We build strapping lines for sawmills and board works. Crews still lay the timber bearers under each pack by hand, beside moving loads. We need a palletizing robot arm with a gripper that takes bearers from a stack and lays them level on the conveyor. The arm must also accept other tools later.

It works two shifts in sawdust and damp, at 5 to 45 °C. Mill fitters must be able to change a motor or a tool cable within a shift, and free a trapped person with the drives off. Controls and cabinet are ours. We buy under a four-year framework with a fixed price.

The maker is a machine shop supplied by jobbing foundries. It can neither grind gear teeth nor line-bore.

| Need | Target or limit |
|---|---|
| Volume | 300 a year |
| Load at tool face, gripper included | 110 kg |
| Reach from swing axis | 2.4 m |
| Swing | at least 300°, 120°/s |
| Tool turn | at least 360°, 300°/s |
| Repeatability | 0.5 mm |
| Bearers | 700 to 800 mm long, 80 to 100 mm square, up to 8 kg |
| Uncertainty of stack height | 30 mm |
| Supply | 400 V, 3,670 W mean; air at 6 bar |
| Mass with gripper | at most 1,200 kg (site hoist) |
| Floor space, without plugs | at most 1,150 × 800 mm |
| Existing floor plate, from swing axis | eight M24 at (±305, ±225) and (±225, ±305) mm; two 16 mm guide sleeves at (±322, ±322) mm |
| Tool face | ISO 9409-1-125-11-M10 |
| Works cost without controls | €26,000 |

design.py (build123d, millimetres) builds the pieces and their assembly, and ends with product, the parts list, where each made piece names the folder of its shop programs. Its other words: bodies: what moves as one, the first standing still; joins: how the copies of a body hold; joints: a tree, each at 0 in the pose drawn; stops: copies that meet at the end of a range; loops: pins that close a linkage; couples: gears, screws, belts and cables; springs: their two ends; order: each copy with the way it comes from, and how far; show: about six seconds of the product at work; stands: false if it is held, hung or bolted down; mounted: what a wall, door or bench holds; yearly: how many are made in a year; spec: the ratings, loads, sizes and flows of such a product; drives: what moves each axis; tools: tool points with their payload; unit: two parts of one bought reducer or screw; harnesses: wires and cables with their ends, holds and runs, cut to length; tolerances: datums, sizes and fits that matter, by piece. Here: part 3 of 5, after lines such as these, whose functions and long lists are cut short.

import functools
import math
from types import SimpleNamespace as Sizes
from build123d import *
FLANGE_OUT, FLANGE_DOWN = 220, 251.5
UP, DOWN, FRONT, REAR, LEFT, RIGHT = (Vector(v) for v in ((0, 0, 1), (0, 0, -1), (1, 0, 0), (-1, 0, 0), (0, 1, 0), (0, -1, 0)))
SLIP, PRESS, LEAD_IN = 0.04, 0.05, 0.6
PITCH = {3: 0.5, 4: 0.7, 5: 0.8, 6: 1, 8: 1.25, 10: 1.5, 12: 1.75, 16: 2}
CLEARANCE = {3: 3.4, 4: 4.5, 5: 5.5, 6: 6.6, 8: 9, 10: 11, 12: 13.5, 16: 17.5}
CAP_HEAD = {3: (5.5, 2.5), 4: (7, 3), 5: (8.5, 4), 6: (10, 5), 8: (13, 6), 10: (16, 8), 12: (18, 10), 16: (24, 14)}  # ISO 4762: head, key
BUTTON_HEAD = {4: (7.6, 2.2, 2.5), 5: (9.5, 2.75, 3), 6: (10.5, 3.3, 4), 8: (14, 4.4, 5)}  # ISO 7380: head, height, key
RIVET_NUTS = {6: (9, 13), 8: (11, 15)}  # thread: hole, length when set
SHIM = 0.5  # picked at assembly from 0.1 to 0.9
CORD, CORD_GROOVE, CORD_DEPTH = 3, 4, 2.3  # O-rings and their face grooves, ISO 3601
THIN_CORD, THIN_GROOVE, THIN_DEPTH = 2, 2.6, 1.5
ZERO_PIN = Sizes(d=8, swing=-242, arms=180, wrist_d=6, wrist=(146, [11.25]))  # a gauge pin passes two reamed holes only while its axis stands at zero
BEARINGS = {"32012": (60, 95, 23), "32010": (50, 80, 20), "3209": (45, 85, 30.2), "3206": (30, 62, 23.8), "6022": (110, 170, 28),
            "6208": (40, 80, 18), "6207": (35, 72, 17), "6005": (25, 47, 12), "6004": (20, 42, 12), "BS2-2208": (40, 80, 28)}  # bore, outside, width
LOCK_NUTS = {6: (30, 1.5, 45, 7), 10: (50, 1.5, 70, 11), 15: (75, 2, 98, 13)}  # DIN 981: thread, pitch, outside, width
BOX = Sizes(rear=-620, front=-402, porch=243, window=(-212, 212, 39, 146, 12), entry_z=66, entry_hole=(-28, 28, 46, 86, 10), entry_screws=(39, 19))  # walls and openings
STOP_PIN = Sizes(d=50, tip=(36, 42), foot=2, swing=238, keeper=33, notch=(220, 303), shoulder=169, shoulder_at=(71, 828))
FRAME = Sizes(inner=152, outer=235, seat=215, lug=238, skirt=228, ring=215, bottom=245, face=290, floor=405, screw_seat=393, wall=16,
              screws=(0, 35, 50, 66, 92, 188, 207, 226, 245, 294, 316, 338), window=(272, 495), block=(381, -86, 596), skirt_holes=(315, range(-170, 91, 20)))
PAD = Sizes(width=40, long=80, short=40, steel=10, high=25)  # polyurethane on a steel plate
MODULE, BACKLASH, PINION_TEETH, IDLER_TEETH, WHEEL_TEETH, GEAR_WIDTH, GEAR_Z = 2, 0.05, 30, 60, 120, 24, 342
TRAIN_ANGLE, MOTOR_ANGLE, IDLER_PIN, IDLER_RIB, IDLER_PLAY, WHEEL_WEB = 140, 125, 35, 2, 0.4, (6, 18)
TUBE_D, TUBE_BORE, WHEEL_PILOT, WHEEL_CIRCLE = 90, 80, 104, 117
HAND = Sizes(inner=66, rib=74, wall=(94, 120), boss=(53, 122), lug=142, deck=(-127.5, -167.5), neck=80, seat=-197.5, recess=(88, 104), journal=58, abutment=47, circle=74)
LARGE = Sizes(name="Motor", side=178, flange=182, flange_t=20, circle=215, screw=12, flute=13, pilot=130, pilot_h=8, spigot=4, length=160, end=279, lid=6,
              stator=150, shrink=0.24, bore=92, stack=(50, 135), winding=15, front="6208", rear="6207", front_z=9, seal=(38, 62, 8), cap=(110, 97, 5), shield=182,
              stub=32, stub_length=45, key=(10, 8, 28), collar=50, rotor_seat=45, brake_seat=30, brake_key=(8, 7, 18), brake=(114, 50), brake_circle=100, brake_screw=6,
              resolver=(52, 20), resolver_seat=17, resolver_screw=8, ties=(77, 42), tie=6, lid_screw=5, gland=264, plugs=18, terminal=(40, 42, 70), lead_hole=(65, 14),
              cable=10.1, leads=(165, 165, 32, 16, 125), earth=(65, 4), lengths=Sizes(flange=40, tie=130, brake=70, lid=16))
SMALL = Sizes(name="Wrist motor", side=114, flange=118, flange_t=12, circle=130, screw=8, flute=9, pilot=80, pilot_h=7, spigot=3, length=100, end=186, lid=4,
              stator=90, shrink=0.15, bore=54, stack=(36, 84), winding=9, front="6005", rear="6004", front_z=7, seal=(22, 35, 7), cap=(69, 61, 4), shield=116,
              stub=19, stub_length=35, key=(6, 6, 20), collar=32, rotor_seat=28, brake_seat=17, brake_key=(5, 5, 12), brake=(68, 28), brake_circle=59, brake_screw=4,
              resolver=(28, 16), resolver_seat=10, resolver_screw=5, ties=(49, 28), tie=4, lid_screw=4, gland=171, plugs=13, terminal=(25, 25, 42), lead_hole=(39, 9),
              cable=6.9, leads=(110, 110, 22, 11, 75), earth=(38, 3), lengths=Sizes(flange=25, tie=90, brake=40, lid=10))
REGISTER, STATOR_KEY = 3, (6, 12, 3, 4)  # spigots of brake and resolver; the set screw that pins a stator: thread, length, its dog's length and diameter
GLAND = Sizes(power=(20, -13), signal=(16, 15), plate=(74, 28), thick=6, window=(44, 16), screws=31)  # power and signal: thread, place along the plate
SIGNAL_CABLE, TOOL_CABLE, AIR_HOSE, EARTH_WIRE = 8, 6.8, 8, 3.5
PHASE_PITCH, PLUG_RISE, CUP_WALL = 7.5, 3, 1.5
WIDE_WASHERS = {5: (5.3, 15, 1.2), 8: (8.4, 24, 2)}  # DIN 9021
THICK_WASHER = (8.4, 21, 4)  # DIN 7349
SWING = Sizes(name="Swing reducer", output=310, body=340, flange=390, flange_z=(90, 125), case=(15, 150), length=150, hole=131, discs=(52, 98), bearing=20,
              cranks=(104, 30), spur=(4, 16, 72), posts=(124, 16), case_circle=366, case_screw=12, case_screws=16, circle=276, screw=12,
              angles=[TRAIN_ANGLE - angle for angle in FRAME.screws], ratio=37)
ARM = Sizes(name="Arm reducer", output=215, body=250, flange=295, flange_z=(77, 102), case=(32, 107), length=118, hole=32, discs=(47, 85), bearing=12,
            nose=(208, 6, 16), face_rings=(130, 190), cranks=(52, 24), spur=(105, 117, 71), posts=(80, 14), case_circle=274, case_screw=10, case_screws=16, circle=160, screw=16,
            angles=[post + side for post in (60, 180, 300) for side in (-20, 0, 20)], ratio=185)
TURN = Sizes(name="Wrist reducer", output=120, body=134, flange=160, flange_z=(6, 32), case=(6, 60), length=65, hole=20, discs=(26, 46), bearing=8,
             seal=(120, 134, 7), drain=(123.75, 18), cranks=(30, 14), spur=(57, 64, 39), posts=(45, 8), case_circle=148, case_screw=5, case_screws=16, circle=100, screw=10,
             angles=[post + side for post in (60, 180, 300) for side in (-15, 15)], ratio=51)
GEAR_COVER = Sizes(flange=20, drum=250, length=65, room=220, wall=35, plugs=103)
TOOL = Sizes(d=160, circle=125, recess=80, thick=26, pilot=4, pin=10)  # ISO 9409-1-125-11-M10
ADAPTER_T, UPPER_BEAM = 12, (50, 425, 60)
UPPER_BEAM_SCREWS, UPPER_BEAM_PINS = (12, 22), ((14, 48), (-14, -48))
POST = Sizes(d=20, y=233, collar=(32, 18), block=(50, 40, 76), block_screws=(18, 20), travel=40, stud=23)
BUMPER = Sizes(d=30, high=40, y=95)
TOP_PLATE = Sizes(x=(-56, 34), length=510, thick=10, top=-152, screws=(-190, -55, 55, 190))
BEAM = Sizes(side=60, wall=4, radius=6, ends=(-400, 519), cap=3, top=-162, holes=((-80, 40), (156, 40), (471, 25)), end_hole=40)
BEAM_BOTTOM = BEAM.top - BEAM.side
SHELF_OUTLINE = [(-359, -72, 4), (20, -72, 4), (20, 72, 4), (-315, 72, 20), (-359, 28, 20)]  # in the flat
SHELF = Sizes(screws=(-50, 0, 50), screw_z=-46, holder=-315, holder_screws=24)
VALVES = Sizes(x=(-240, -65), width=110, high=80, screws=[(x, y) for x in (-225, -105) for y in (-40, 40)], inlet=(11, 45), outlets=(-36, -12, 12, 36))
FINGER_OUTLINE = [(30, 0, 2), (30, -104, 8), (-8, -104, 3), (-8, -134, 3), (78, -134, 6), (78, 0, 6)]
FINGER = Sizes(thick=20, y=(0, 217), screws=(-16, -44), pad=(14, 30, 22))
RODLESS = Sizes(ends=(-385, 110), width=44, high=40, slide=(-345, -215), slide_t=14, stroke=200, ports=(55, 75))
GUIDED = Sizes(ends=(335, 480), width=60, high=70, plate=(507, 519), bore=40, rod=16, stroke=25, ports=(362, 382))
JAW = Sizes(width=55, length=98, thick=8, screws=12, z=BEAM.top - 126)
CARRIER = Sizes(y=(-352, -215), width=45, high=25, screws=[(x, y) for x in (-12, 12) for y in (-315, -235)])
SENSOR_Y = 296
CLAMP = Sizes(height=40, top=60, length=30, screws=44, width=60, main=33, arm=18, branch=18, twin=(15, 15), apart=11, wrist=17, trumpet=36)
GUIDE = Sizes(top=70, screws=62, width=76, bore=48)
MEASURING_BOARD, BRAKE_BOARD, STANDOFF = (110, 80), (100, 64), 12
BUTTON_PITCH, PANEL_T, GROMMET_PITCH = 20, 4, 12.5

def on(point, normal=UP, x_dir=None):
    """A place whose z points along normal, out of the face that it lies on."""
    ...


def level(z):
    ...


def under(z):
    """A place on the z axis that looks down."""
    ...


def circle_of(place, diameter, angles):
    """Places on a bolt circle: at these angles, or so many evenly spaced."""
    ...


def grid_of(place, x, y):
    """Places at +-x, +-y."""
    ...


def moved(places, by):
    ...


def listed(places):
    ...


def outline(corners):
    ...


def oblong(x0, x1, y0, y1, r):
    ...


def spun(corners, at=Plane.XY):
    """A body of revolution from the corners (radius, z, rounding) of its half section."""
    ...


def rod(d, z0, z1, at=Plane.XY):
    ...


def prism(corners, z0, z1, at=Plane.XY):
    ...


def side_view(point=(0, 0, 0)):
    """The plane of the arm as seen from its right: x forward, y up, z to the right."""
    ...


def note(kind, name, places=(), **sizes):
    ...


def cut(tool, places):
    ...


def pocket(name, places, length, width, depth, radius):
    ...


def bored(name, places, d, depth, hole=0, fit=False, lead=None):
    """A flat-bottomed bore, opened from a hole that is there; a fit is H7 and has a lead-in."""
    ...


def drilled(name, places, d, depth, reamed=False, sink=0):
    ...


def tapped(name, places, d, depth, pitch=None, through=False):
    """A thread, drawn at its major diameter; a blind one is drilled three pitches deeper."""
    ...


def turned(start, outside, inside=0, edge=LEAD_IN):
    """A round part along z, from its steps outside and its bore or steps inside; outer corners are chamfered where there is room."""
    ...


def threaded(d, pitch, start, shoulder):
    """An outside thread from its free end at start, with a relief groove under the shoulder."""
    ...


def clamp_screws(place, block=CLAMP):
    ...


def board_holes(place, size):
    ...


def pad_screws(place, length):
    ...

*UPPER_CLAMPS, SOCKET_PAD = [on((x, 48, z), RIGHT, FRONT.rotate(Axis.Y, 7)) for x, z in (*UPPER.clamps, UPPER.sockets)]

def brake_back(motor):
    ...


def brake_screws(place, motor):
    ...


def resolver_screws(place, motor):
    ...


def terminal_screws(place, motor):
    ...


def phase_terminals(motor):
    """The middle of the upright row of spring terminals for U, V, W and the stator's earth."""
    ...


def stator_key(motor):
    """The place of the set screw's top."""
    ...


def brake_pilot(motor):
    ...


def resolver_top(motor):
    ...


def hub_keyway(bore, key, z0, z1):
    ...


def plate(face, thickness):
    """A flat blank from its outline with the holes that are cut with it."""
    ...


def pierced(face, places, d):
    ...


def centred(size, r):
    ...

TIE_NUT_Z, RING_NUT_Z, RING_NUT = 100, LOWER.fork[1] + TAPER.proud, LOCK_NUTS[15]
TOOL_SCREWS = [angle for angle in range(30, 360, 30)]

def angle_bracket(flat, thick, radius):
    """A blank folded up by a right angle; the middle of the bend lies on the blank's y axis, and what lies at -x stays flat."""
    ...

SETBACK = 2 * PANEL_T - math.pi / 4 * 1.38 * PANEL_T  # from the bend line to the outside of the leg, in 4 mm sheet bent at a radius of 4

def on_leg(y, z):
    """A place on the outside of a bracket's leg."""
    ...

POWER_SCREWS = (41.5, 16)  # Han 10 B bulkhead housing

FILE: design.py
SOCKET_BRACKET = SOCKET_PAD * Pos(20, 0, 0)
TOOL_OUTLETS = [on_leg(y, 20) for y in (-15, 15)]


def make_socket_bracket():
    """Carries the tool's socket and air coupling inside the upper arm."""
    with BuildPart() as part:
        angle_bracket(outline(oblong(-32, 29, -30, 30, 4)), PANEL_T, PANEL_T)
        tapped("bracket screws", clamp_screws(SOCKET_BRACKET.inverse() * SOCKET_PAD * under(0)), 6, PANEL_T, through=True)
        tapped("sockets", TOOL_OUTLETS, 16, PANEL_T, 1.5, through=True)
    return part.part


def board(size):
    with BuildPart() as part:
        with BuildSketch():
            Rectangle(*size)
            with Locations(*board_holes(Pos(), size)):
                Circle(1.6, mode=Mode.SUBTRACT)
        extrude(amount=1.6)
    return part.part


def make_measuring_board():
    return board(MEASURING_BOARD)


def make_brake_release_board():
    return board(BRAKE_BOARD)


# ================================================================ gripper, about the middle of the tool flange's face
BEAM_MIDDLE = -ADAPTER_T - UPPER_BEAM[2] / 2
BEAM_UNDERSIDE = under(-ADAPTER_T - UPPER_BEAM[2])
BEAM_ENDS = [on((0, side * UPPER_BEAM[1] / 2, BEAM_MIDDLE), LEFT * side) for side in (-1, 1)]
POSTS = grid_of(level(TOP_PLATE.top), 0, POST.y)
FINGER_SCREWS = [on((BEAM.side / 2, y, BEAM.top + z), FRONT) for y in FINGER.y for z in FINGER.screws]
RODLESS_SCREWS = [on((x, y, BEAM_BOTTOM), DOWN) for x in (-14, 14) for y in (RODLESS.ends[0] + 12, RODLESS.ends[1] - 12)]
GUIDED_SCREWS = [on((x, y, BEAM_BOTTOM), DOWN) for x in (-18, 18) for y in (GUIDED.ends[0] + 12, GUIDED.ends[1] - 40)]
SENSOR_SCREWS = grid_of(Pos(0, SENSOR_Y, BEAM.top), 0, 29)
BEAM_NUTS = ((8, [Pos(0, y, BEAM.top) for y in TOP_PLATE.screws]), (8, FINGER_SCREWS), (6, RODLESS_SCREWS + GUIDED_SCREWS), (6, SENSOR_SCREWS))
SHELF_AT = Pos(-UPPER_BEAM[0] / 2 - SETBACK, 0, -ADAPTER_T) * Rot(180, 0, 0)
HOSE_HOLDER = Pos(SHELF.holder, 0, -ADAPTER_T)


def bar(x0, x1, y0, y1, z0, z1):
    """A length of flat bar along y."""
    with BuildSketch(Plane.XZ.offset(-y1)) as section:
        with Locations(((x0 + x1) / 2, (z0 + z1) / 2)):
            Rectangle(x1 - x0, z1 - z0)
    extrude(section.sketch, y1 - y0)
    note("bar", "bar", centre=((x0 + x1) / 2, 0, (z0 + z1) / 2), section={"type": "rect", "w": z1 - z0, "h": x1 - x0}, span=(y0, y1))


def make_adapter_plate():
    with BuildPart() as part:
        turned(-ADAPTER_T, [(TOOL.d, 0), (TOOL.recess - SLIP, 6)])
        drilled("tool screws", circle_of(under(-ADAPTER_T), TOOL.circle, TOOL_SCREWS[::2]), CLEARANCE[10], ADAPTER_T + 0.5, sink=22.4)
        drilled("pin hole", circle_of(Pos(), TOOL.circle, [0]), TOOL.pin, ADAPTER_T + 1, reamed=True)
        tapped("beam screws", grid_of(level(6), *UPPER_BEAM_SCREWS), 10, ADAPTER_T + 6, through=True)
        drilled("beam pins", [Pos(*spot) for spot in UPPER_BEAM_PINS], TOOL.pin, ADAPTER_T + 1, reamed=True)
        drilled("way for the zero pin", circle_of(under(-ADAPTER_T), *ZERO_PIN.wrist), ZERO_PIN.wrist_d + 2, ADAPTER_T + 1)
    return part.part


def make_upper_beam():
    width, length, high = UPPER_BEAM
    with BuildPart() as part:
        bar(-width / 2, width / 2, -length / 2 - 2, length / 2 + 2, -ADAPTER_T - high, -ADAPTER_T)
        pocket("ends", grid_of(BEAM_UNDERSIDE, 0, length / 2 + 11), width + 30, 22, high + 0.5, 10)
        bored("beam screw heads", grid_of(BEAM_UNDERSIDE, *UPPER_BEAM_SCREWS), 17.5, 11)
        drilled("beam screws", grid_of(BEAM_UNDERSIDE, *UPPER_BEAM_SCREWS), CLEARANCE[10], high + 0.5)
        drilled("beam pins", [Pos(*spot, -ADAPTER_T) for spot in UPPER_BEAM_PINS], TOOL.pin, 12, reamed=True)
        tapped("bumpers", grid_of(BEAM_UNDERSIDE, 0, BUMPER.y), 8, 16)
        tapped("bearing block screws", [screw for end in BEAM_ENDS for screw in grid_of(end, *POST.block_screws)], 6, 14)
        tapped("shelf screws", [on((-width / 2, y, SHELF.screw_z), REAR) for y in SHELF.screws], 8, 18)
    return part.part


def make_block_shim():
    """Sets a bearing block to the spacing of the posts"""
    width, _, high = UPPER_BEAM
    with BuildPart() as part:
        plate(pierced(outline(oblong(-width / 2, width / 2, -high / 2, high / 2, 2)), grid_of(Pos(), *POST.block_screws), 7), SHIM)
    return part.part


def make_shelf():
    """Drawn upside down, as it lies on the brake."""
    flat = lambda x, y: (x - SHELF_AT.position.X, -y)
    with BuildSketch() as blank:
        add(outline([(*flat(x, y), r) for x, y, r in SHELF_OUTLINE[::-1]]))
        with Locations(*(flat(*spot) for spot in VALVES.screws + [(SHELF.holder, side * SHELF.holder_screws) for side in (1, -1)])):
            Circle(CLEARANCE[5] / 2, mode=Mode.SUBTRACT)
        with Locations(*((-ADAPTER_T - SHELF.screw_z - SETBACK, y) for y in SHELF.screws)):
            Circle(CLEARANCE[8] / 2, mode=Mode.SUBTRACT)
        with Locations(flat(SHELF.holder, 0)):
            Circle(14, mode=Mode.SUBTRACT)
    with BuildPart() as part:
        angle_bracket(blank.face(), PANEL_T, PANEL_T)
    return part.part


def make_guide_post():
    head = -TOP_PLATE.top - ADAPTER_T
    top = head + POST.collar[1]
    with BuildPart() as part:
        turned(-POST.stud, [(16, 0), (POST.d - SLIP, head), (POST.collar[0], top)])
        threaded(16, 1.5, -POST.stud, 0)
        drilled("pilot for the socket", level(top), 10, 12)
        with BuildSketch(Plane.XY.offset(top)):
            RegularPolygon(5.05, 6, major_radius=False)
        extrude(amount=-9, mode=Mode.SUBTRACT)
        note("broached", "socket", section={"type": "hex", "af": 10.1}, span=(top - 9, top))
    return part.part


SPRING = Sizes(wire=2, outer=29, coils=7, free=80, fitted=-TOP_PLATE.top - ADAPTER_T - POST.block[2])


def make_post_spring():
    with BuildPart() as part:
        with BuildSketch():
            Circle(SPRING.outer / 2)
            Circle(SPRING.outer / 2 - SPRING.wire, mode=Mode.SUBTRACT)
        extrude(amount=SPRING.fitted)
    return part.part


def make_top_plate():
    top = level(TOP_PLATE.thick)
    with BuildPart() as part:
        plate(pierced(outline(oblong(*TOP_PLATE.x, -TOP_PLATE.length / 2, TOP_PLATE.length / 2, 5)), Pos(), 28), TOP_PLATE.thick)
        drilled("beam screws", [top * Pos(0, y, 0) for y in TOP_PLATE.screws], CLEARANCE[8], TOP_PLATE.thick + 1, sink=17.92)
        tapped("guide posts", grid_of(top, 0, POST.y), 16, TOP_PLATE.thick, 1.5, through=True)
    return part.part


def make_long_beam():
    (y0, y1), middle = (BEAM.ends[0] + BEAM.cap, BEAM.ends[1] - BEAM.cap), BEAM.top - BEAM.side / 2
    with BuildPart() as part:
        with BuildSketch(Plane.XZ.offset(-y1)):
            with Locations((0, middle)):
                RectangleRounded(BEAM.side, BEAM.side, BEAM.radius)
                RectangleRounded(BEAM.side - 2 * BEAM.wall, BEAM.side - 2 * BEAM.wall, BEAM.radius - BEAM.wall, mode=Mode.SUBTRACT)
        extrude(amount=y1 - y0)
        note("bar", "tube", centre=(0, 0, middle), section={"type": "box", "w": BEAM.side, "h": BEAM.side, "wall": BEAM.wall, "r": BEAM.radius}, span=(y0, y1))
        for y, d in BEAM.holes:
            bored("lightening holes", [on(Vector(0, y, middle) + way * BEAM.side / 2, way) for way in (FRONT, REAR)], d, BEAM.wall + 0.5)
        bored("room for the weld nuts", grid_of(level(BEAM.top), 0, POST.y), 30, BEAM.wall + 0.5)
        drilled("sight holes for the sensor", [Pos(0, SENSOR_Y, BEAM.top), on((0, SENSOR_Y, BEAM_BOTTOM), DOWN)], 20, BEAM.wall + 1)
        for d, places in BEAM_NUTS:
            drilled("rivet nuts", places, RIVET_NUTS[d][0], BEAM.wall + 1, sink=RIVET_NUTS[d][0] + 1)
    return part.part


def make_beam_end_cap():
    half = BEAM.side / 2 - 1
    with BuildPart() as part:
        plate(pierced(outline(oblong(-half, half, -half, half, BEAM.radius - 1)), Pos(), BEAM.end_hole), BEAM.cap)
    return part.part


def make_side_finger():
    """Drawn as seen from the right, with y = 0 at the long beam's top."""
    middle, front, foot = FINGER.thick / 2, FINGER_OUTLINE[-1][0], FINGER_OUTLINE[-2][1]
    with BuildPart() as part:
        plate(outline(FINGER_OUTLINE), FINGER.thick)
        drilled("finger screws", [on((front, z, middle), FRONT) for z in FINGER.screws], CLEARANCE[8], front - BEAM.side / 2 + 1)
        tapped("pad", on((FINGER.pad[0], foot, middle), RIGHT), 8, 16)
    return part.part


def make_jaw_carrier():
    top = BEAM_BOTTOM - RODLESS.high - RODLESS.slide_t
    with BuildPart() as part:
        bar(-CARRIER.width / 2, CARRIER.width / 2, *CARRIER.y, top - CARRIER.high, top)
        drilled("slide screws", [on((*spot, top - CARRIER.high), DOWN) for spot in CARRIER.screws], CLEARANCE[6], CARRIER.high + 1)
        tapped("jaw screws", grid_of(on((0, CARRIER.y[0], JAW.z), RIGHT), JAW.screws, 0), 8, 16)
    return part.part


def make_jaw():
    """y = 0 is the line of its screws."""
    with BuildPart() as part:
        plate(outline(oblong(-JAW.width / 2, JAW.width / 2, 12 - JAW.length, 12, 4)), JAW.thick)
        drilled("jaw screws", grid_of(level(JAW.thick), JAW.screws, 0), CLEARANCE[8], JAW.thick + 1, sink=17.92)
    return part.part


# ================================================================ standard parts
def hexagon(across, z0, z1, mode=Mode.ADD):
    with BuildSketch(Plane.XY.offset(z0)) as sketch:
        RegularPolygon(across / 2, 6, major_radius=False)
    extrude(sketch.sketch, z1 - z0, mode=mode)


def holes(places, d, depth):
    cut(rod(d, -depth, 0), places)


def ring(bore, outside, width, edge=0.5):
    with BuildPart() as part:
        turned(0, [(outside, width)], bore, edge)
    return part.part


def cap_screw(d, length):
    head, key = CAP_HEAD[d]
    with BuildPart() as part:
        turned(-length, [(d, 0), (head, d)], edge=d / 20)
        hexagon(key, 0.45 * d, d, Mode.SUBTRACT)
    return part.part


def button_screw(d, length):
    head, high, key = BUTTON_HEAD[d]
    with BuildPart() as part:
        add(spun([(0, -length), (d / 2, -length), (d / 2, 0), (head / 2, 0), (head / 2, 0.15 * high), (0.38 * head, 0.75 * high, high), (0.22 * head, high), (0, high)]))
        hexagon(key, 0.4 * high, high, Mode.SUBTRACT)
    return part.part


def countersunk_screw(d, length):
    with BuildPart() as part:
        add(spun([(0, -length), (d / 2, -length), (d / 2, -0.62 * d), (1.12 * d, 0), (0, 0)]))
        hexagon(0.6 * d, -0.45 * d, 0, Mode.SUBTRACT)
    return part.part


def make_tie_rod():
    with BuildPart() as part:
        turned(-2 * TIE_NUT_Z - 50, [(16, 0)])
    return part.part


def make_tie_rod_nut():
    with BuildPart() as part:
        hexagon(24, 0, 14.8)
        turned(14, [(22.6, 19.6)], edge=1.5)
        holes(level(20), 16, 20)
    return part.part


def make_nut_m6():
    """ISO 7040."""
    with BuildPart() as part:
        hexagon(10, 0, 5.2)
        turned(5, [(9.4, 7)], edge=0.7)
        holes(level(7), 6, 7)
    return part.part


def make_weld_nut():
    """DIN 929 M16 x 1.5, without its pilot"""
    with BuildPart() as part:
        hexagon(24, 0, 13)
        holes(level(13), 16, 13)
    return part.part

def rivet_nut(d):
    """With a small countersunk head; the bulge behind the wall is left off"""
    hole, length = RIVET_NUTS[d]
    with BuildPart() as part:
        add(spun([(d / 2, -length), (hole / 2, -length), (hole / 2, -0.5), (hole / 2 + 0.5, 0), (hole / 2 - 0.8, 0), (hole / 2 - 0.8, -5.5), (d / 2, -5.5)]))
    return part.part


def grub(d, length):
    """A set screw, ISO 4026; also a plug, DIN 906, without its taper"""
    with BuildPart() as part:
        turned(-length, [(d, 0)], edge=0.5)
        hexagon(d / 2, -0.4 * length, 0, Mode.SUBTRACT)
    return part.part


def make_stator_key_screw():
    """DIN 915."""
    d, length, dog, dog_d = STATOR_KEY
    with BuildPart() as part:
        turned(-length, [(dog_d, dog - length), (d, 0)], edge=0.4)
        hexagon(d / 2, -3.5, 0, Mode.SUBTRACT)
    return part.part


def lock_nut(number):
    thread, _, outside, width = LOCK_NUTS[number]
    with BuildPart() as part:
        turned(0, [(outside, width)], thread)
        with PolarLocations(outside / 2, 4):
            Box(5, outside / 10, 2 * width, mode=Mode.SUBTRACT)
    return part.part


def circlip(bore, groove, thick):
    """DIN 472."""
    with BuildPart() as part:
        with BuildSketch():
            Circle(groove / 2)
            with Locations((1, 0)):
                Circle(bore / 2 - 3, mode=Mode.SUBTRACT)
            with Locations((bore / 2, 0)):
                Rectangle(12, bore / 4, mode=Mode.SUBTRACT)
        extrude(amount=thick)
    return part.part


def o_ring(bore, cord=CORD):
    with BuildPart() as part:
        Torus((bore + cord) / 2, cord / 2)
    return part.part


def lip_seal(shaft, outside, width):
    """DIN 3760; its back is z = 0."""
    r, wall = shaft / 2, (outside - shaft) / 8
    with BuildPart() as part:
        add(spun([(r + wall / 2, 0), (outside / 2, 0), (outside / 2, width), (outside / 2 - wall, width), (outside / 2 - wall, 0.3 * width),
                  (r + 1.5 * wall, 0.3 * width), (r + wall, 0.8 * width), (r, 0.8 * width), (r, 0.5 * width)]))
    return part.part


def bearing_ring(size, outer):
    """One ring of a bearing; the inner one carries the balls or rollers, drawn as one band"""
    bore, outside, width = BEARINGS[size]
    r, depth = bore / 2, (outside - bore) / 2
    with BuildPart() as part:
        if size.startswith("320") and len(size) == 5:
            race = lambda z: (r + depth * (0.94 - 0.39 * z) + 0.02 * outer, width * z)
            add(spun([race(0.22), (outside / 2, 0.22 * width), (outside / 2, width, 1), race(1)] if outer else
                     [(r, 0, 1), (r + 0.45 * depth, 0), (r + 0.45 * depth, 0.12 * width), race(0.2), race(0.92), (r + 0.2 * depth, width), (r, width, 1)]))
        elif size.startswith("BS2"):
            turned(0, [(outside, width)], bore)
            with Locations(level(width / 2)):
                Sphere(r + 0.85 * depth + 0.02 * outer, mode=Mode.SUBTRACT if outer else Mode.INTERSECT)
        else:
            rows = (0.27, 0.73) if size.startswith("32") else (0.5,)
            ball = min(0.3 * depth, 0.42 * width / len(rows))
            turned(0, [(outside if outer else bore + 0.62 * depth, width)], outside - 0.62 * depth if outer else bore)
            with Locations(*((0, 0, width * row) for row in rows)):
                Torus(r + depth / 2, ball + 0.02 * outer, mode=Mode.SUBTRACT if outer else Mode.ADD)
    return part.part


def parallel_key(width, high, length):
    with BuildPart() as part:
        with BuildSketch():
            SlotOverall(length, width)
        extrude(amount=high)
    return part.part


def buffer(d, high):
    """A rubber buffer on an M8 stud."""
    with BuildPart() as part:
        add(spun([(0, -14), (4, -14), (4, 0), (d / 2, 0), (d / 2 - 1, high, 4), (0, high)]))
    return part.part


def stop_pad(length):
    with BuildPart() as part:
        add(prism(centred((PAD.width, length), 2), 0, PAD.high))
        holes(pad_screws(level(PAD.high), length), CLEARANCE[6], PAD.high)
        holes(pad_screws(level(PAD.high), length), 11, PAD.high - PAD.steel)
    return part.part


def make_oil_plug():
    """DIN 908 M12 x 1.5."""
    with BuildPart() as part:
        turned(-12, [(12, 0), (17, 3)])
        hexagon(6, -4, 3, Mode.SUBTRACT)
    return part.part


def make_stop_sleeve():
    return ring(STOP_PIN.tip[0] - 1, STOP_PIN.d, STOP_PIN.tip[1], 2)


def motor_wave_spring(motor):
    outside = BEARINGS[motor.rear][1]
    return ring(outside - 7, outside - 0.5, 1.5, 0)


def cable_gland(thread, jacket):
    """Tightened on its cable's jacket."""
    with BuildPart() as part:
        turned(-GLAND.thick, [(thread, 0), (thread + 2, 1.3 * thread)], edge=1.5)
        hexagon(thread + 3, 0, 4)
        hexagon(thread + 3, 7, 16)
        holes(level(1.3 * thread), jacket, 40)
        holes(level(8), thread - 4, 20)
    return part.part


def harness_clamp(*bores, tapped_foot=False, block=CLAMP):
    """A block clamp for one bundle or two, which run along x. Its two halves and its spacer foot are drawn as one"""
    with BuildPart() as part:
        Box(CLAMP.length, block.width, block.top, align=(Align.CENTER, Align.CENTER, Align.MIN))
        fillet(part.edges().filter_by(Axis.Z), 5)
        half = CLAMP.length / 2
        for bore, place in zip(bores, grid_of(on(UP * CLAMP.height, FRONT), CLAMP.apart * (len(bores) - 1), 0)):
            cut(spun([(0, -half), (bore / 2 + 3, -half), (bore / 2, 8 - half), (bore / 2, half - 8), (bore / 2 + 3, half), (0, half)]), place)
        holes(clamp_screws(under(0), block), *((6, 20) if tapped_foot else (CLEARANCE[6], block.top)))
    return part.part


def trumpet(at):
    """A bell mouth that keeps the tool's cable and hose from kinking"""
    bore, bend = CLAMP.wrist / 2, CLAMP.trumpet
    lip = CLAMP.length / 2 - 8 + bend
    add(spun([(bore, 0), (bore + 4, 0), (bore + 4, lip - 4, bend - 4), (bore + bend + 1, lip - 4), (bore + bend + 1, lip), (bore, lip, bend)], at))


def make_trumpet_clamp():
    with BuildPart() as part:
        add(harness_clamp(CLAMP.wrist))
        trumpet(on(UP * CLAMP.height, FRONT))
    return part.part


def make_hose_holder():
    with BuildPart() as part:
        turned(0, [(2 * SHELF.holder_screws + 12, 10)], CLAMP.wrist)
        trumpet(level(3))
        holes(grid_of(under(0), 0, SHELF.holder_screws), 5, 9)
    return part.part


def make_cable_entry():
    """Grips and seals each cable in a hole of its own, where the harness leaves the rear box"""
    rows = ([LARGE.cable] * 3 + [SMALL.cable], [EARTH_WIRE, AIR_HOSE, TOOL_CABLE, EARTH_WIRE], [SIGNAL_CABLE] * 4)
    with BuildPart() as part:
        add(prism(centred([2 * half + 18 for half in BOX.entry_screws], 6), 0, CLAMP.length))
        for j, row in enumerate(rows):
            for k, d in enumerate(row):
                holes(Pos(GROMMET_PITCH * (k - 1.5), GROMMET_PITCH * (j - 1), CLAMP.length), d, CLAMP.length)
        holes(grid_of(level(CLAMP.length), *BOX.entry_screws), CLEARANCE[6], CLAMP.length)
    return part.part


# ================================================================ what is bought for the motors
def motor_stator(motor):
    (z0, z1), tooth = motor.stack, motor.bore / 2 + 3
    with BuildPart() as part:
        turned(z0, [(motor.stator, z1)], motor.bore)
        with Locations(*circle_of(Pos(), 0, range(0, 360, 30))):
            add(prism(oblong(-0.25 * tooth, 0.25 * tooth, z0 - motor.winding, z1 + motor.winding, 0.12 * tooth), tooth, motor.stator / 2 - 3.2, Plane.YZ))  # tooth coils
        holes(stator_key(motor), STATOR_KEY[3], STATOR_KEY[1])  # drilled through the housing's thread, once that has cooled
    return part.part


def motor_rotor(motor):
    length = motor.stack[1] - motor.stack[0]
    with BuildPart() as part:
        turned(motor.stack[0], [(motor.bore - 1.5, motor.stack[1])], motor.rotor_seat)
        with Locations(*circle_of(level(motor.stack[0] + length / 2), motor.bore, 10)):
            Box(8, 3, length, mode=Mode.SUBTRACT)  # gaps between the magnets
    return part.part


def disc_steps(motor, play=0):
    z, hub = motor.shield + 1, motor.brake_key[2] + 2
    return [(motor.brake_seat + 12 + 2 * play, z + 4 - play), (motor.brake_circle - 12 + 2 * play, z + 9 + play), (motor.brake_seat + 12 + 2 * play, z + hub + play)]


def motor_brake(motor):
    back = level(brake_back(motor))
    with BuildPart() as part:
        turned(motor.shield, [(motor.brake[0], brake_back(motor))], [*disc_steps(motor, 0.3), (motor.brake_seat + 2, brake_back(motor))])
        turned(motor.shield - REGISTER, [(brake_pilot(motor) - SLIP / 2, motor.shield + 1)], disc_steps(motor, 0.3)[0][0])
        holes(back, motor.resolver[0] + SLIP / 2, REGISTER + 0.5)
        holes(brake_screws(back, motor), CLEARANCE[motor.brake_screw], motor.brake[1])
        holes(resolver_screws(back, motor) + terminal_screws(back, motor), 3, 8)
    return part.part


def motor_brake_disc(motor):
    with BuildPart() as part:
        turned(motor.shield + 1, disc_steps(motor), motor.brake_seat)
        hub_keyway(motor.brake_seat, motor.brake_key, motor.shield, brake_back(motor))
    return part.part


def motor_resolver(motor):
    (d, high), z = motor.resolver, brake_back(motor)
    with BuildPart() as part:
        add(prism(oblong(-d / 2 - 9, d / 2 + 9, -4.5, 4.5, 4), z, z + 4))
        turned(z - REGISTER, [(d, z + high)])
        holes(level(z + high), 0.66 * d, high + REGISTER)
        holes(resolver_screws(level(z + 4), motor), CLEARANCE[3], 4)
    return part.part


def motor_resolver_rotor(motor):
    with BuildPart() as part:
        turned(brake_back(motor) + 2, [(0.66 * motor.resolver[0] - 1, resolver_top(motor))], motor.resolver_seat)
    return part.part


def motor_terminal(motor):
    """Carries the sockets for the power and signal plugs. Each phase has a spring terminal in a chamber of its own; the low-voltage leads are soldered on, well away from them."""
    (half, y0, y1), z = motor.terminal, brake_back(motor)
    with BuildPart() as part:
        add(prism([(-half, y0, 1), (half, y0, 1), (half, y0 + 10, 2), (0.35 * half, y1, 2), (-0.35 * half, y1, 2), (-half, y0 + 10, 2)], z, motor.gland + PLUG_RISE + 9))
        add(prism(oblong(-0.8 * half, 0.8 * half, y0 - 8.5, y0 + 2, 2), z, z + 4))
        holes([phase_terminals(motor) * Pos(PHASE_PITCH * (k - 1.5), 0, 0) for k in range(4)], 3, 8)
        holes(terminal_screws(level(z + 4), motor), CLEARANCE[3], 4)
    return part.part


# ================================================================ cycloidal reducers; their teeth are left off, and discs and crankshafts only turn with the carrier
CRANKS, POSTS_AT, THROW = (0, 120, 240), (60, 180, 300), 1
WRIST_DRAIN = Rot(0, 0, TURN.drain[0]) * on((TURN.flange / 2, 0, TURN.drain[1]), FRONT)
SPRING_WASHER = (16.9, 25, 2.3)


def main_bearings(size):
    return (size.discs[0] - 1 - size.bearing, size.discs[1] + 1)


def reducer_main_bearing(size):
    with BuildPart() as part:
        turned(0, [(size.output + size.bearing, size.bearing)], size.output - size.bearing)
    return part.part


def carrier_posts(size, z0, z1, play, mode):
    radius, half = size.posts
    with BuildSketch(Plane.XY.offset(z0)) as sketch:
        for angle in POSTS_AT:
            SlotArc(Edge.make_circle(radius, start_angle=angle - 20, end_angle=angle + 20), 2 * (half + play))
    extrude(sketch.sketch, z1 - z0, mode=mode)


def reducer_case(size):
    with BuildPart() as part:
        steps = [(size.body - SLIP, size.flange_z[0])] * (size.flange_z[0] > size.case[0]) + [(size.flange, size.flange_z[1]), (size.body - SLIP, size.case[1])]
        turned(size.case[0], steps, size.output + 1)
        cut(rod(size.output + size.bearing + 0.05, -0.02, size.bearing + 0.02), [level(z) for z in main_bearings(size)])
        holes(circle_of(level(size.flange_z[1]), size.case_circle, size.case_screws), CLEARANCE[size.case_screw], size.flange_z[1] - size.flange_z[0])
        groove, depth = (THIN_GROOVE, THIN_DEPTH) if size is TURN else (CORD_GROOVE, CORD_DEPTH)
        for z in [size.flange_z[1] - depth] + [size.flange_z[0]] * (size is ARM):
            add(spun(oblong(size.body / 2 - SLIP / 2, size.body / 2 + groove, z, z + depth, 0)), mode=Mode.SUBTRACT)
        if size is TURN:
            face = under(size.flange_z[0])
            holes(circle_of(face, size.case_circle, size.case_screws), 9.5, 5.5)
            holes(face, size.seal[1], size.seal[2])
            holes(face, size.seal[1] - 2, size.seal[2] + 2.5)  # oil gallery
            holes(circle_of(face, *ZERO_PIN.wrist), ZERO_PIN.wrist_d, 10)
            holes(WRIST_DRAIN, 12, 10)
            holes(WRIST_DRAIN, 9, 15.5)
    return part.part


def reducer_carrier(size):
    (z0, z1), (spur0, spur1, spur) = size.discs, size.spur
    cranks = circle_of(Pos(), 2 * size.cranks[0], CRANKS)
    with BuildPart() as part:
        carrier_posts(size, z0, z1, 0, Mode.ADD)
        turned(0, [(size.output - SLIP, z0)], size.hole * (size is SWING))
        turned(z1, [(size.output - SLIP, size.length)], size.hole)
        cut(spun(oblong((size.output - size.bearing) / 2, size.output, 0, size.bearing, 0)), [level(z) for z in main_bearings(size)])
        cut(rod(size.cranks[1], min(z0 - 10, spur0), max(z1 + 10, spur1)), cranks)
        cut(rod(spur + 1, *((0, spur1 + 1) if size is SWING else (spur0 - 1, size.length))), cranks)
        screws = moved(circle_of(Pos(), size.circle, size.angles), under(0))
        holes(screws, *((CLEARANCE[size.screw], size.length) if size is ARM else (size.screw, 20)))
        if size is ARM:
            nose, pilot, cone = size.nose  # the cone leads the seal's lip on, DIN 3760
            holes(circle_of(level(size.length), size.circle, size.angles), SPRING_WASHER[1] + 1, 20)
            cut(spun([(nose / 2 - LEAD_IN, 0), (size.output / 2, 0), (size.output / 2, cone), ((nose - SLIP) / 2, pilot), ((nose - SLIP) / 2, LEAD_IN)]), Pos())
            add([spun(oblong(bore / 2, bore / 2 + CORD_GROOVE, 0, CORD_DEPTH, 0)) for bore in size.face_rings], mode=Mode.SUBTRACT)
    return part.part


def reducer_disc(size):
    thick = (size.discs[1] - size.discs[0]) / 2
    with BuildPart() as part:
        add(rod(size.output - 2 * THROW, 0.3, thick - 0.3, Pos(THROW, 0, 0)))
        holes(level(thick), size.hole + 4 * THROW, thick)
        holes(circle_of(level(thick), 2 * size.cranks[0], CRANKS), 1.5 * size.cranks[1], thick)
        carrier_posts(size, 0, thick, 2 * THROW, Mode.SUBTRACT)
    return part.part


def reducer_crankshaft(size):
    (z0, z1), (spur0, spur1, spur) = size.discs, size.spur
    with BuildPart() as part:
        add(rod(size.cranks[1], min(z0 - 10, spur0), max(z1 + 10, spur1)))
        add(rod(1.5 * size.cranks[1], z0, z1))
        add(rod(spur, spur0, spur1))
    return part.part


def input_gear(size, motor, distance):
    """In the coordinates of the motor, whose face is distance from the reducer's output face."""
    end, hub = size.spur[0] - distance, -motor.pilot_h - 3
    with BuildPart() as part:
        turned(end, [(size.hole - 1, -motor.stub_length - 1.5), (1.5 * motor.stub + 2, hub)], [(CLEARANCE[motor.tie + 2], -motor.stub_length), (motor.stub, hub)])
        hub_keyway(motor.stub, motor.key, 2 - motor.stub_length, hub)
    return part.part


ARM_MOTOR_Z = ARM.flange_z[1] + GEAR_COVER.length
WRIST_MOTOR_Z = FLANGE_DOWN + HAND.deck[0] - TOOL.thick + TOOL.pilot


def make_arm_reducer_input_gear():
    return input_gear(ARM, LARGE, ARM_MOTOR_Z)


def make_wrist_reducer_input_gear():
    return input_gear(TURN, SMALL, WRIST_MOTOR_Z)


def make_swing_reducer_centre_shaft():
    """z = 0 is the face that the swing wheel lies on."""
    with BuildPart() as part:
        turned(FRAME.face - SWING.length + 2 - GEAR_Z - WHEEL_WEB[0], [(SWING.hole - 0.1, 0), (WHEEL_PILOT - SLIP, 10)], TUBE_D + 6)
        holes(circle_of(Pos(), WHEEL_CIRCLE, 8), 6, 16)
    return part.part


# ================================================================ electrical and pneumatic parts
def make_power_connector():
    with BuildPart() as part:
        add(prism(oblong(-47, 47, -22, 22, 4), 0, 4))
        add(prism(oblong(-36, 36, -21, 21, 5), 4, 29))
        add(prism(oblong(-32, 32, -17, 17, 3), 18, 29), mode=Mode.SUBTRACT)
        add(prism(oblong(-32, 32, -17, 17, 3), -12, 0))
        with Locations(level(18)), GridLocations(9, 12, 6, 3):
            add(rod(2.5, 0, 8))
        holes(grid_of(level(4), *POWER_SCREWS), CLEARANCE[4], 4)
    return part.part


def panel_socket(pins, female=False):
    """M12, IEC 61076-2"""
    contacts = circle_of(level(14), 5.8, pins)
    with BuildPart() as part:
        turned(-12, [(16, 0), (12, 15)], [(0, 14 if female else 6), (9, 15)])
        with Locations(*contacts):
            add(rod(0.8 if pins > 5 else 1.5, -8, 0), mode=Mode.SUBTRACT if female else Mode.ADD)
        hexagon(19, 0, 4)
    return part.part


def make_air_coupling():
    with BuildPart() as part:
        turned(-14, [(16, 0), (14, 18)])
        hexagon(19, 0, 6)
        holes(level(18), 6, 32)
    return part.part


def make_button_bush():
    with BuildPart() as part:
        turned(-PANEL_T, [(12, 0), (13, 5)], 9)
        hexagon(15, 0, 3)
        holes(level(3), 9, 3)
    return part.part


def make_button_dome():
    """Bonded to its bush; a finger dents it, and its stem presses the switch behind the plate"""
    with BuildPart() as part:
        add(spun([(0, 1.5 - PANEL_T), (2.5, 1.5 - PANEL_T), (2.5, 8), (5, 8), (5, 5), (6, 5), (6, 9, 1.5), (0, 9)]))
    return part.part


def make_tube_bush():
    """Keeps the cables off the steel, at each end of the cable tube"""
    outer, inner = TUBE_BORE / 2, TUBE_BORE / 2 - 3
    with BuildPart() as part:
        add(spun([(inner, -12, 11), (outer + 12, -12, 2), (outer + 12, 0), (outer, 0), (outer, 22, 1), (inner, 22, 1)]))
    return part.part


def make_vent_plug():
    with BuildPart() as part:
        turned(-8, [(12, 0), (15, 7)], [(6, 4), (0, 7)])
        hexagon(16, 0, 4)
    return part.part


def make_board_post():
    with BuildPart() as part:
        hexagon(5.5, 0, STANDOFF)
        add(rod(3, -6, 0))
        holes(level(STANDOFF), 3, 8)
    return part.part


def make_battery():
    """Three lithium cells in a shell with two ears"""
    with BuildPart() as part:
        add(prism(oblong(-28, 28, -27, 27, 5), 0, 19))
        add(prism(oblong(-6, 6, -40, 40, 5), 0, 4))
        holes(grid_of(level(4), 0, 34), CLEARANCE[3], 4)
    return part.part


def make_linear_bearing_block():
    """About its bore; z = 0 is its top."""
    width, depth, high = POST.block
    screws = grid_of(on((0, depth / 2, -UPPER_BEAM[2] / 2), LEFT), *POST.block_screws)
    with BuildPart() as part:
        Box(width, depth, high, align=(Align.CENTER, Align.CENTER, Align.MAX))
        chamfer(part.edges().filter_by(Axis.Z), 1)
        holes(Pos(), POST.d, high)
        holes(screws, CLEARANCE[6], depth)
        holes(screws, 11, 6.5)
    return part.part


def fittings(places):
    with Locations(*places):
        add(spun([(0, 0), (6, 0), (6, 12, 1), (0, 12)]))


VALVE_TOP = -ADAPTER_T - PANEL_T
VALVE_INLETS = grid_of(on((VALVES.x[0], 0, VALVE_TOP - VALVES.inlet[1]), REAR), VALVES.inlet[0], 0)
VALVE_OUTLETS = [on((-115, y, VALVE_TOP - VALVES.high), DOWN) for y in VALVES.outlets]
RODLESS_PORTS = [on((-RODLESS.width / 2, y, BEAM_BOTTOM - 20), REAR) for y in RODLESS.ports]
GUIDED_PORTS = [on((-GUIDED.width / 2, y, BEAM_BOTTOM - 20), REAR) for y in GUIDED.ports]


def make_valve_terminal():
    half, bottom = VALVES.width / 2, VALVE_TOP - VALVES.high
    with BuildPart() as part:
        add(prism(oblong(*VALVES.x, -half, half, 4), bottom, VALVE_TOP))
        add(prism(oblong(VALVES.x[0] - 12, VALVES.x[0] + 10, 4 - half, half - 4, 4), bottom + 1, bottom + 22))  # exhaust silencer
        fittings(VALVE_OUTLETS)
        holes([Pos(*spot, VALVE_TOP) for spot in VALVES.screws], 5, 14)
    return part.part


def slide_saddle(play):
    """The section of the rodless cylinder's slide that runs inside the barrel."""
    z = BEAM_BOTTOM - RODLESS.high
    return lambda y0, y1: [rod(32 + 2 * play, -y1, -y0, side_view((0, 0, z + 20))), prism(oblong(-4 - play, 4 + play, z - 2, z + 10, 0), -y1, -y0, side_view())]


def make_rodless_cylinder():
    half = RODLESS.width / 2
    with BuildPart() as part:
        add(prism(oblong(-half, half, BEAM_BOTTOM - RODLESS.high, BEAM_BOTTOM, 3), -RODLESS.ends[1], -RODLESS.ends[0], side_view()))
        add(slide_saddle(0.04)(RODLESS.slide[0], RODLESS.slide[1] + RODLESS.stroke), mode=Mode.SUBTRACT)
        with Locations(*((side * half, sum(RODLESS.ends) / 2 - 20, BEAM_BOTTOM - z) for side in (1, -1) for z in (12, 28))):
            Box(6, RODLESS.ends[1] - RODLESS.ends[0] - 100, 5, mode=Mode.SUBTRACT)  # slots for switches
        holes(moved(RODLESS_SCREWS, level(RODLESS.high)), CLEARANCE[6], RODLESS.high)
        fittings(RODLESS_PORTS)
    return part.part


def make_rodless_cylinder_slide():
    z = BEAM_BOTTOM - RODLESS.high
    with BuildPart() as part:
        add(prism(oblong(-RODLESS.width / 2 - 3, RODLESS.width / 2 + 3, *RODLESS.slide, 3), z - RODLESS.slide_t, z - 0.1))
        add(slide_saddle(0)(*RODLESS.slide))
        holes([on((*spot, z - RODLESS.slide_t), DOWN) for spot in CARRIER.screws], 6, 12)
    return part.part


def guided_rods(play, back):
    """Piston, piston rod and two guide rods of the clamp cylinder, drawn on by back."""
    at = lambda x, z: on((x, 0, BEAM_BOTTOM - z), LEFT)
    start, end = GUIDED.ends[1] - 32, GUIDED.plate[0] + 1
    return [rod(GUIDED.bore + 2 * play, start - 40 - back, start - 22, at(0, 24)), rod(GUIDED.rod + 2 * play, start - 30, end, at(0, 24)),
            *(rod(12 + 2 * play, start - 20 - back, end, at(x, 56)) for x in (-8, 8))]


def make_clamp_cylinder():
    half = GUIDED.width / 2
    with BuildPart() as part:
        add(prism(oblong(-half, half, BEAM_BOTTOM - GUIDED.high, BEAM_BOTTOM, 3), -GUIDED.ends[1], -GUIDED.ends[0], side_view()))
        add(guided_rods(0.04, GUIDED.stroke), mode=Mode.SUBTRACT)
        with Locations(*((half, sum(GUIDED.ends) / 2, BEAM_BOTTOM - z) for z in (28, 46))):
            Box(6, GUIDED.ends[1] - GUIDED.ends[0], 5, mode=Mode.SUBTRACT)  # slots for switches
        holes(moved(GUIDED_SCREWS, level(GUIDED.high)), CLEARANCE[6], GUIDED.high)
        fittings(GUIDED_PORTS)
    return part.part


def make_clamp_cylinder_yoke():
    with BuildPart() as part:
        add(prism(oblong(-GUIDED.width / 2 + 1, GUIDED.width / 2 - 1, JAW.z - 12, BEAM_BOTTOM - 3, 3), -GUIDED.plate[1], -GUIDED.plate[0], side_view()))
        add(guided_rods(0, 0))
        holes(grid_of(on((0, GUIDED.plate[1], JAW.z), LEFT), JAW.screws, 0), 8, 12)
    return part.part


def make_bearer_sensor():
    """Looks down through the beam at the bearer."""
    with BuildPart() as part:
        with Locations((0, SENSOR_Y, BEAM.top)):
            Box(44, 46, 60, align=(Align.CENTER, Align.CENTER, Align.MIN))
            fillet(part.edges().group_by(Axis.Z)[-1] + part.edges().filter_by(Axis.Z), 5)
            Box(30, 70, 5, align=(Align.CENTER, Align.CENTER, Align.MIN))
        holes(moved(SENSOR_SCREWS, level(5)), CLEARANCE[6], 5)
    return part.part


# ================================================================ parts list
PIECES = {}
WHITE, YELLOW, GREY = "#d0d0cc paint", "#d8ae14 paint", "#b4b6b8 paint"
IRON, CAST_ALUMINIUM, ALUMINIUM, SHEET_ALUMINIUM = "ductile iron", "aluminium A356", "aluminium 6061-T6", "aluminium 5052-H32"
MILD, C45, ALLOY = "mild steel S235", "steel C45", "alloy steel 42CrMo4"  # 42CrMo4 comes quenched and tempered


def made(material, finish, *names, **more):
    for name in names:
        PIECES[name] = {"folder": name.lower().replace(" ", "_"), "material": material, "finish": finish, **more}


def bought(name, what, finish=None, material=None, grams=None, **more):
    entry = {"bought": what, "finish": finish, "material": material, "grams": grams, **more}
    PIECES[name] = {word: value for word, value in entry.items() if value}
    return name


def xyz(point):
    return [round(value, 4) + 0 for value in Vector(point)]


def gauged(point, position=None, size="H7"):
    """A bore or spigot, by a point on its skin, and the zone that its axis lies in."""
    return {"at": xyz(point), "size": size, **({"position": position} if position else {})}


def normal(place):
    return Plane(place).z_dir


def threads(places, d, depth, pitch=None, male=False):
    return [{"male": male, "d": d, "pitch": pitch or PITCH[d], "from": xyz(place.position), "to": xyz((place * level(-depth)).position)} for place in listed(places)]


made(IRON, WHITE, "Base", "Frame", "Lower arm", "Crank", "Parallel rod", "Upper arm", "Elbow plate", "Lower link", "Upper link", "Wrist housing", "Gear cover")
made(CAST_ALUMINIUM, WHITE, "Motor housing", "Motor brake housing", "Wrist motor housing", "Wrist motor brake housing")
made(SHEET_ALUMINIUM, WHITE, "Motor lid", "Wrist motor lid")
made(ALUMINIUM, WHITE, "Link cap", "Plate cap", "Wrist cap", "Elbow cap")
made(ALUMINIUM, "aluminium", "Motor bearing cap", "Wrist motor bearing cap", "Motor shaft guard", "Wrist motor shaft guard", "Button guard")
made(SHEET_ALUMINIUM, "aluminium", "Gland plate", "Cable tray")
made("rubber NBR", "black rubber", "Gland gasket", "Plate gasket", "Cover gasket")
made("stainless steel 304", "steel", "Wrist shim", "Block shim")
made(ALLOY, "steel", "Swing pinion", "Swing idler", "Swing wheel")
made(ALLOY, "steel", "Motor shaft", "Wrist motor shaft", "Left elbow journal", "Right elbow journal", "Wrist journal", "Rod shaft", "Link pin", "Idler pin")
made(C45, "steel", "Rod sleeve", "Link spacer", "Idler spacer", "Pinion washer", "Tool flange", "Elbow spacer", "Taper sleeve")
made(C45, WHITE, "Stop pin")
made(ALLOY, WHITE, "Shoulder stop pin")
made(MILD, "steel", "Cable tube")
made(MILD, WHITE, "Base cover")
made(MILD, "zinc steel", "Connector plate", "Cable bracket", "Socket bracket", "Jaw")
made("FR4", "green plastic", "Measuring board", "Brake release board")
made(ALUMINIUM, YELLOW, "Upper beam")
made(MILD, YELLOW, "Shelf", "Long beam", "Beam end cap")
made(ALUMINIUM, "aluminium", "Adapter plate", "Side finger", "Jaw carrier")
made(MILD, "zinc steel", "Top plate", threads=threads(grid_of(level(TOP_PLATE.thick), 0, POST.y), 16, TOP_PLATE.thick, 1.5))
made(C45, "chrome", "Guide post", threads=threads(Pos(), 16, POST.stud, 1.5, male=True))
made("spring steel", "steel", "Post spring")

# The ratios of swing and wrist, and all screw patterns, are made to the robot maker's order
REDUCERS = ((SWING, "hollow cycloidal reducer RV-260C, 37:1", (21000, 20000, 4300, 900, 1200)),  # grams: case, carrier, disc, crankshaft, main bearing
            (ARM, "cycloidal reducer RV-380N, 185:1", (12500, 17500, 3600, 750, 700)), (TURN, "cycloidal reducer RV-42N, 51:1", (1800, 2800, 500, 140, 140)))
for size, what, grams in REDUCERS:
    for part_name, mass in zip(("case", "carrier", "disc", "crankshaft", "main bearing"), grams):
        bought(f"{size.name} {part_name}", what, WHITE if part_name == "case" else "steel", "steel", mass)
    if size is not ARM:
        PIECES[f"{size.name} carrier"]["threads"] = threads(moved(circle_of(Pos(), size.circle, size.angles), under(0)), size.screw, 20)
bought("Swing reducer centre shaft", REDUCERS[0][1], "steel", "steel", 8500, threads=threads(circle_of(Pos(), WHEEL_CIRCLE, 8), 6, 16))
PIECES["Wrist reducer case"]["threads"] = threads(WRIST_DRAIN, 12, 10, 1.5)
bought("Arm reducer input gear", REDUCERS[1][1], "steel", "steel", 450)
bought("Wrist reducer input gear", REDUCERS[2][1], "steel", "steel", 120)

for motor, rating, holds, grams in ((LARGE, "4.5 kW 400 V 24 Nm 15 A 4000 rpm", "35 Nm 24 V 24 W", (8600, 3200, 2700, 300, 190, 80)),
                                    (SMALL, "1.4 kW 400 V 5 Nm 3 A 3500 rpm", "7 Nm 24 V 12 W", (1900, 600, 520, 70, 50, 20))):
    back = level(brake_back(motor))
    bought(f"{motor.name} stator", f"frameless servo motor {rating}, with a 150 C PTC in each phase", "copper", "steel", grams[0])
    bought(f"{motor.name} rotor", f"frameless servo motor {rating}, with a 150 C PTC in each phase", "steel", "steel", grams[1])
    bought(f"{motor.name} brake", f"spring-applied brake {holds}", "blackened steel", "steel", grams[2], threads=threads(resolver_screws(back, motor) + terminal_screws(back, motor), 3, 8))
    bought(f"{motor.name} brake disc", f"spring-applied brake {holds}", "steel", "steel", grams[3])
    bought(f"{motor.name} resolver", f"frameless resolver {motor.resolver[0]} mm, 7 V 10 kHz", "aluminium", "steel", grams[4])
    bought(f"{motor.name} resolver rotor", f"frameless resolver {motor.resolver[0]} mm, 7 V 10 kHz", "copper", "steel", grams[5])
    bought(f"{motor.name} terminal", f"socket block for a {rating[:6]} servo motor, with 630 V spring terminals at {PHASE_PITCH} mm pitch", "black plastic", "PA6")
    bought(f"{motor.name} gland", "EMC cable gland M20x1.5 for one cable of 6 to 12 mm, IP68", "nickel", "brass", threads=threads(Pos(), GLAND.power[0], GLAND.thick, 1.5, male=True))
    bought(f"{motor.name} wave spring", f"wave spring washer for bearing {motor.rear}, free height 3.5", "blackened steel", "spring steel")

bought("Signal gland", "cable gland M16x1.5 for one cable of 5 to 10 mm, IP68", "nickel", "brass", threads=threads(Pos(), GLAND.signal[0], GLAND.thick, 1.5, male=True))
bought("Oil plug", "screw plug DIN 908 M12x1.5", "zinc steel", "steel", threads=threads(Pos(), 12, 12, 1.5, male=True))
for name, d, high, finish in (("Damper", 40, 36, "black rubber"), ("Bumper", BUMPER.d, BUMPER.high, "#c8c8c8 plastic"), ("Finger pad", *FINGER.pad[1:], "#c8c8c8 plastic")):
    bought(name, f"rubber buffer {d} x {high} with M8 stud", finish, "rubber", threads=threads(Pos(), 8, 14, male=True))
bought("Stop sleeve", "rubber spring 50 x 35 x 42", "black rubber", "rubber")
for name, length in (("Long stop pad", PAD.long), ("Short stop pad", PAD.short)):
    bought(name, f"buffer rail {PAD.width} x {PAD.high} x {length}, polyurethane 95 Shore A on a {PAD.steel} mm steel plate", "black rubber", "steel", round(3.7 * length))
bought("Drain plug", "taper plug DIN 906 M12x1.5", "zinc steel", "steel", threads=threads(Pos(), 12, 8, 1.5, male=True))
bought("Plug washer", "sealing washer DIN 7603 A 12 x 16 x 1.5", "copper", "copper")
bought("Spring washer", "hardened conical spring washer for M16, JIS B 1251 2L", "blackened steel", "spring steel")
bought("Support ring", "support ring DIN 988 25 x 35 x 2", "steel", "steel")
bought("Set screw", "ISO4026 M5x6")
bought("Stator key screw", "dog-point set screw DIN 915 M{}x{}".format(*STATOR_KEY), "blackened steel", "steel", threads=threads(Pos(), STATOR_KEY[0], STATOR_KEY[1] - STATOR_KEY[2], male=True))
bought("Nut M6", "ISO7040 M6")
bought("Weld nut", "weld nut DIN 929 M16x1.5", "zinc steel", "steel", threads=threads(level(13), 16, 13, 1.5))
for d, (_, length) in RIVET_NUTS.items():
    bought(f"Rivet nut M{d}", f"blind rivet nut M{d}, small countersunk head", "zinc steel", "steel", threads=threads(level(-5.5), d, length - 5.5))
bought("Tie rod", "ROD M16x250 8.8")
bought("Tie rod nut", "ISO7040 M16")
bought("Tie rod washer", "ISO7089 M16")
bought("Thick washer", "washer DIN 7349 {} x {} x {}".format(*THICK_WASHER), "zinc steel", "steel")
for d, sizes in WIDE_WASHERS.items():
    bought(f"Wide washer M{d}", "washer DIN 9021 {} x {} x {}".format(*sizes), "zinc steel", "steel")
bought("Tool pin", "ISO2338 10x20")
for name, bore in (("Main clamp", CLAMP.main), ("Branch clamp", CLAMP.branch), ("Arm clamp", CLAMP.arm)):
    bought(name, f"two-piece cable clamp {bore} mm", "black plastic", "PA6", threads=threads(clamp_screws(under(0)), 6, 20) * (name == "Arm clamp"))
bought("Cable guide", f"two-piece cable clamp {GUIDE.bore} mm, as a loose guide", "black plastic", "PA6")
bought("Trumpet clamp", f"two-piece cable clamp {CLAMP.wrist} mm with trumpet", "#c8c8c8 plastic", "PA6")
bought("Twin clamp", f"two-piece twin cable clamp {CLAMP.twin[0]} and {CLAMP.twin[1]} mm", "black plastic", "PA6", threads=threads(clamp_screws(under(0)), 6, 20))
bought("Hose holder", f"hose holder {CLAMP.wrist} mm with trumpet", "black plastic", "PA6", threads=threads(grid_of(under(0), 0, SHELF.holder_screws), 5, 9))
bought("Cable entry", "split EMC cable entry frame with gasket and a slit grommet for each of twelve cables, IP66", "black plastic", "PA6")
bought("Power connector", "heavy-duty connector Han 10 B, bulkhead housing with 18 pins + PE, 16 A 500 V", GREY, "aluminium", 210)
for name, kind in (("Measuring inlet", "male, A-coded, 8 pins"), ("Tool inlet", "male, A-coded, 12 pins"), ("Brake inlet", "male, L-coded, 5 pins, 16 A"), ("Tool outlet", "female, A-coded, 8 pins")):
    bought(name, f"M12 panel connector, {kind}, M16x1.5 with O-ring, IP67", "nickel", "brass", 25, threads=threads(Pos(), 16, 12, 1.5, male=True))
bought("Button bush", "sealing boot for push buttons M12x1, IP67", "nickel", "brass", 5, threads=threads(Pos(), 12, PANEL_T, 1, male=True))
bought("Button dome", "sealing boot for push buttons M12x1, IP67", "black rubber", "silicone", 1)
bought("Tube bush", f"push-in conduit end bush {TUBE_BORE} mm", "black plastic", "PA6")
bought("Vent plug", "membrane vent M12x1, IP67", "black plastic", "PA6", 2, threads=threads(Pos(), 12, 8, 1, male=True))
bought("Air coupling", "bulkhead push-in fitting 8 mm, M16x1.5 with O-ring", "nickel", "brass", 30, threads=threads(Pos(), 16, 14, 1.5, male=True))
bought("Board post", "hexagon spacer M3 x 12, male-female", "brass", "brass", threads=threads(Pos(), 3, 6, male=True) + threads(level(STANDOFF), 3, 8))
bought("Battery", "lithium battery pack 3.6 V 7.2 Ah with leads", "black plastic", "ABS", 75)
bought("Linear bearing block", "linear bearing block for a 20 mm shaft", "aluminium", "aluminium", 420)
bought("Valve terminal", "valve terminal with two 5/2 bistable valves, inlet check valve, pressure switch and one input, 24 V 3 W", GREY, "aluminium", 1900,
       threads=threads([Pos(*spot, VALVE_TOP) for spot in VALVES.screws], 5, 14))
bought("Rodless cylinder", "rodless pneumatic cylinder 32 x 200 with guide for 60 Nm", "aluminium", "aluminium", 1900)
bought("Rodless cylinder slide", "rodless pneumatic cylinder 32 x 200 with guide for 60 Nm", "aluminium", "aluminium", 520,
       threads=threads([on((*spot, BEAM_BOTTOM - RODLESS.high - RODLESS.slide_t), DOWN) for spot in CARRIER.screws], 6, 12))
bought("Clamp cylinder", "guided pneumatic cylinder 40 x 25", "aluminium", "aluminium", 1500)
bought("Clamp cylinder yoke", "guided pneumatic cylinder 40 x 25", "aluminium", "steel", 600, threads=threads(grid_of(on((0, GUIDED.plate[1], JAW.z), LEFT), JAW.screws, 0), 8, 12))
bought("Bearer sensor", "optical distance sensor 24 V 1 W", "#d8641e plastic", "ABS", 160)

# ================================================================ where each piece sits, and the order of assembly
PLACES, BODIES, JOINS = {}, {"base": []}, []
LOCKED, PATCHED, SEAL_WASHER = " with thread lock", " with nylon patch", 1.5


def copy_of(piece, place, body):
    PLACES.setdefault(piece, []).append(place)
    name = f"{piece}-{len(PLACES[piece])}"
    BODIES.setdefault(body, []).append(name)
    return name
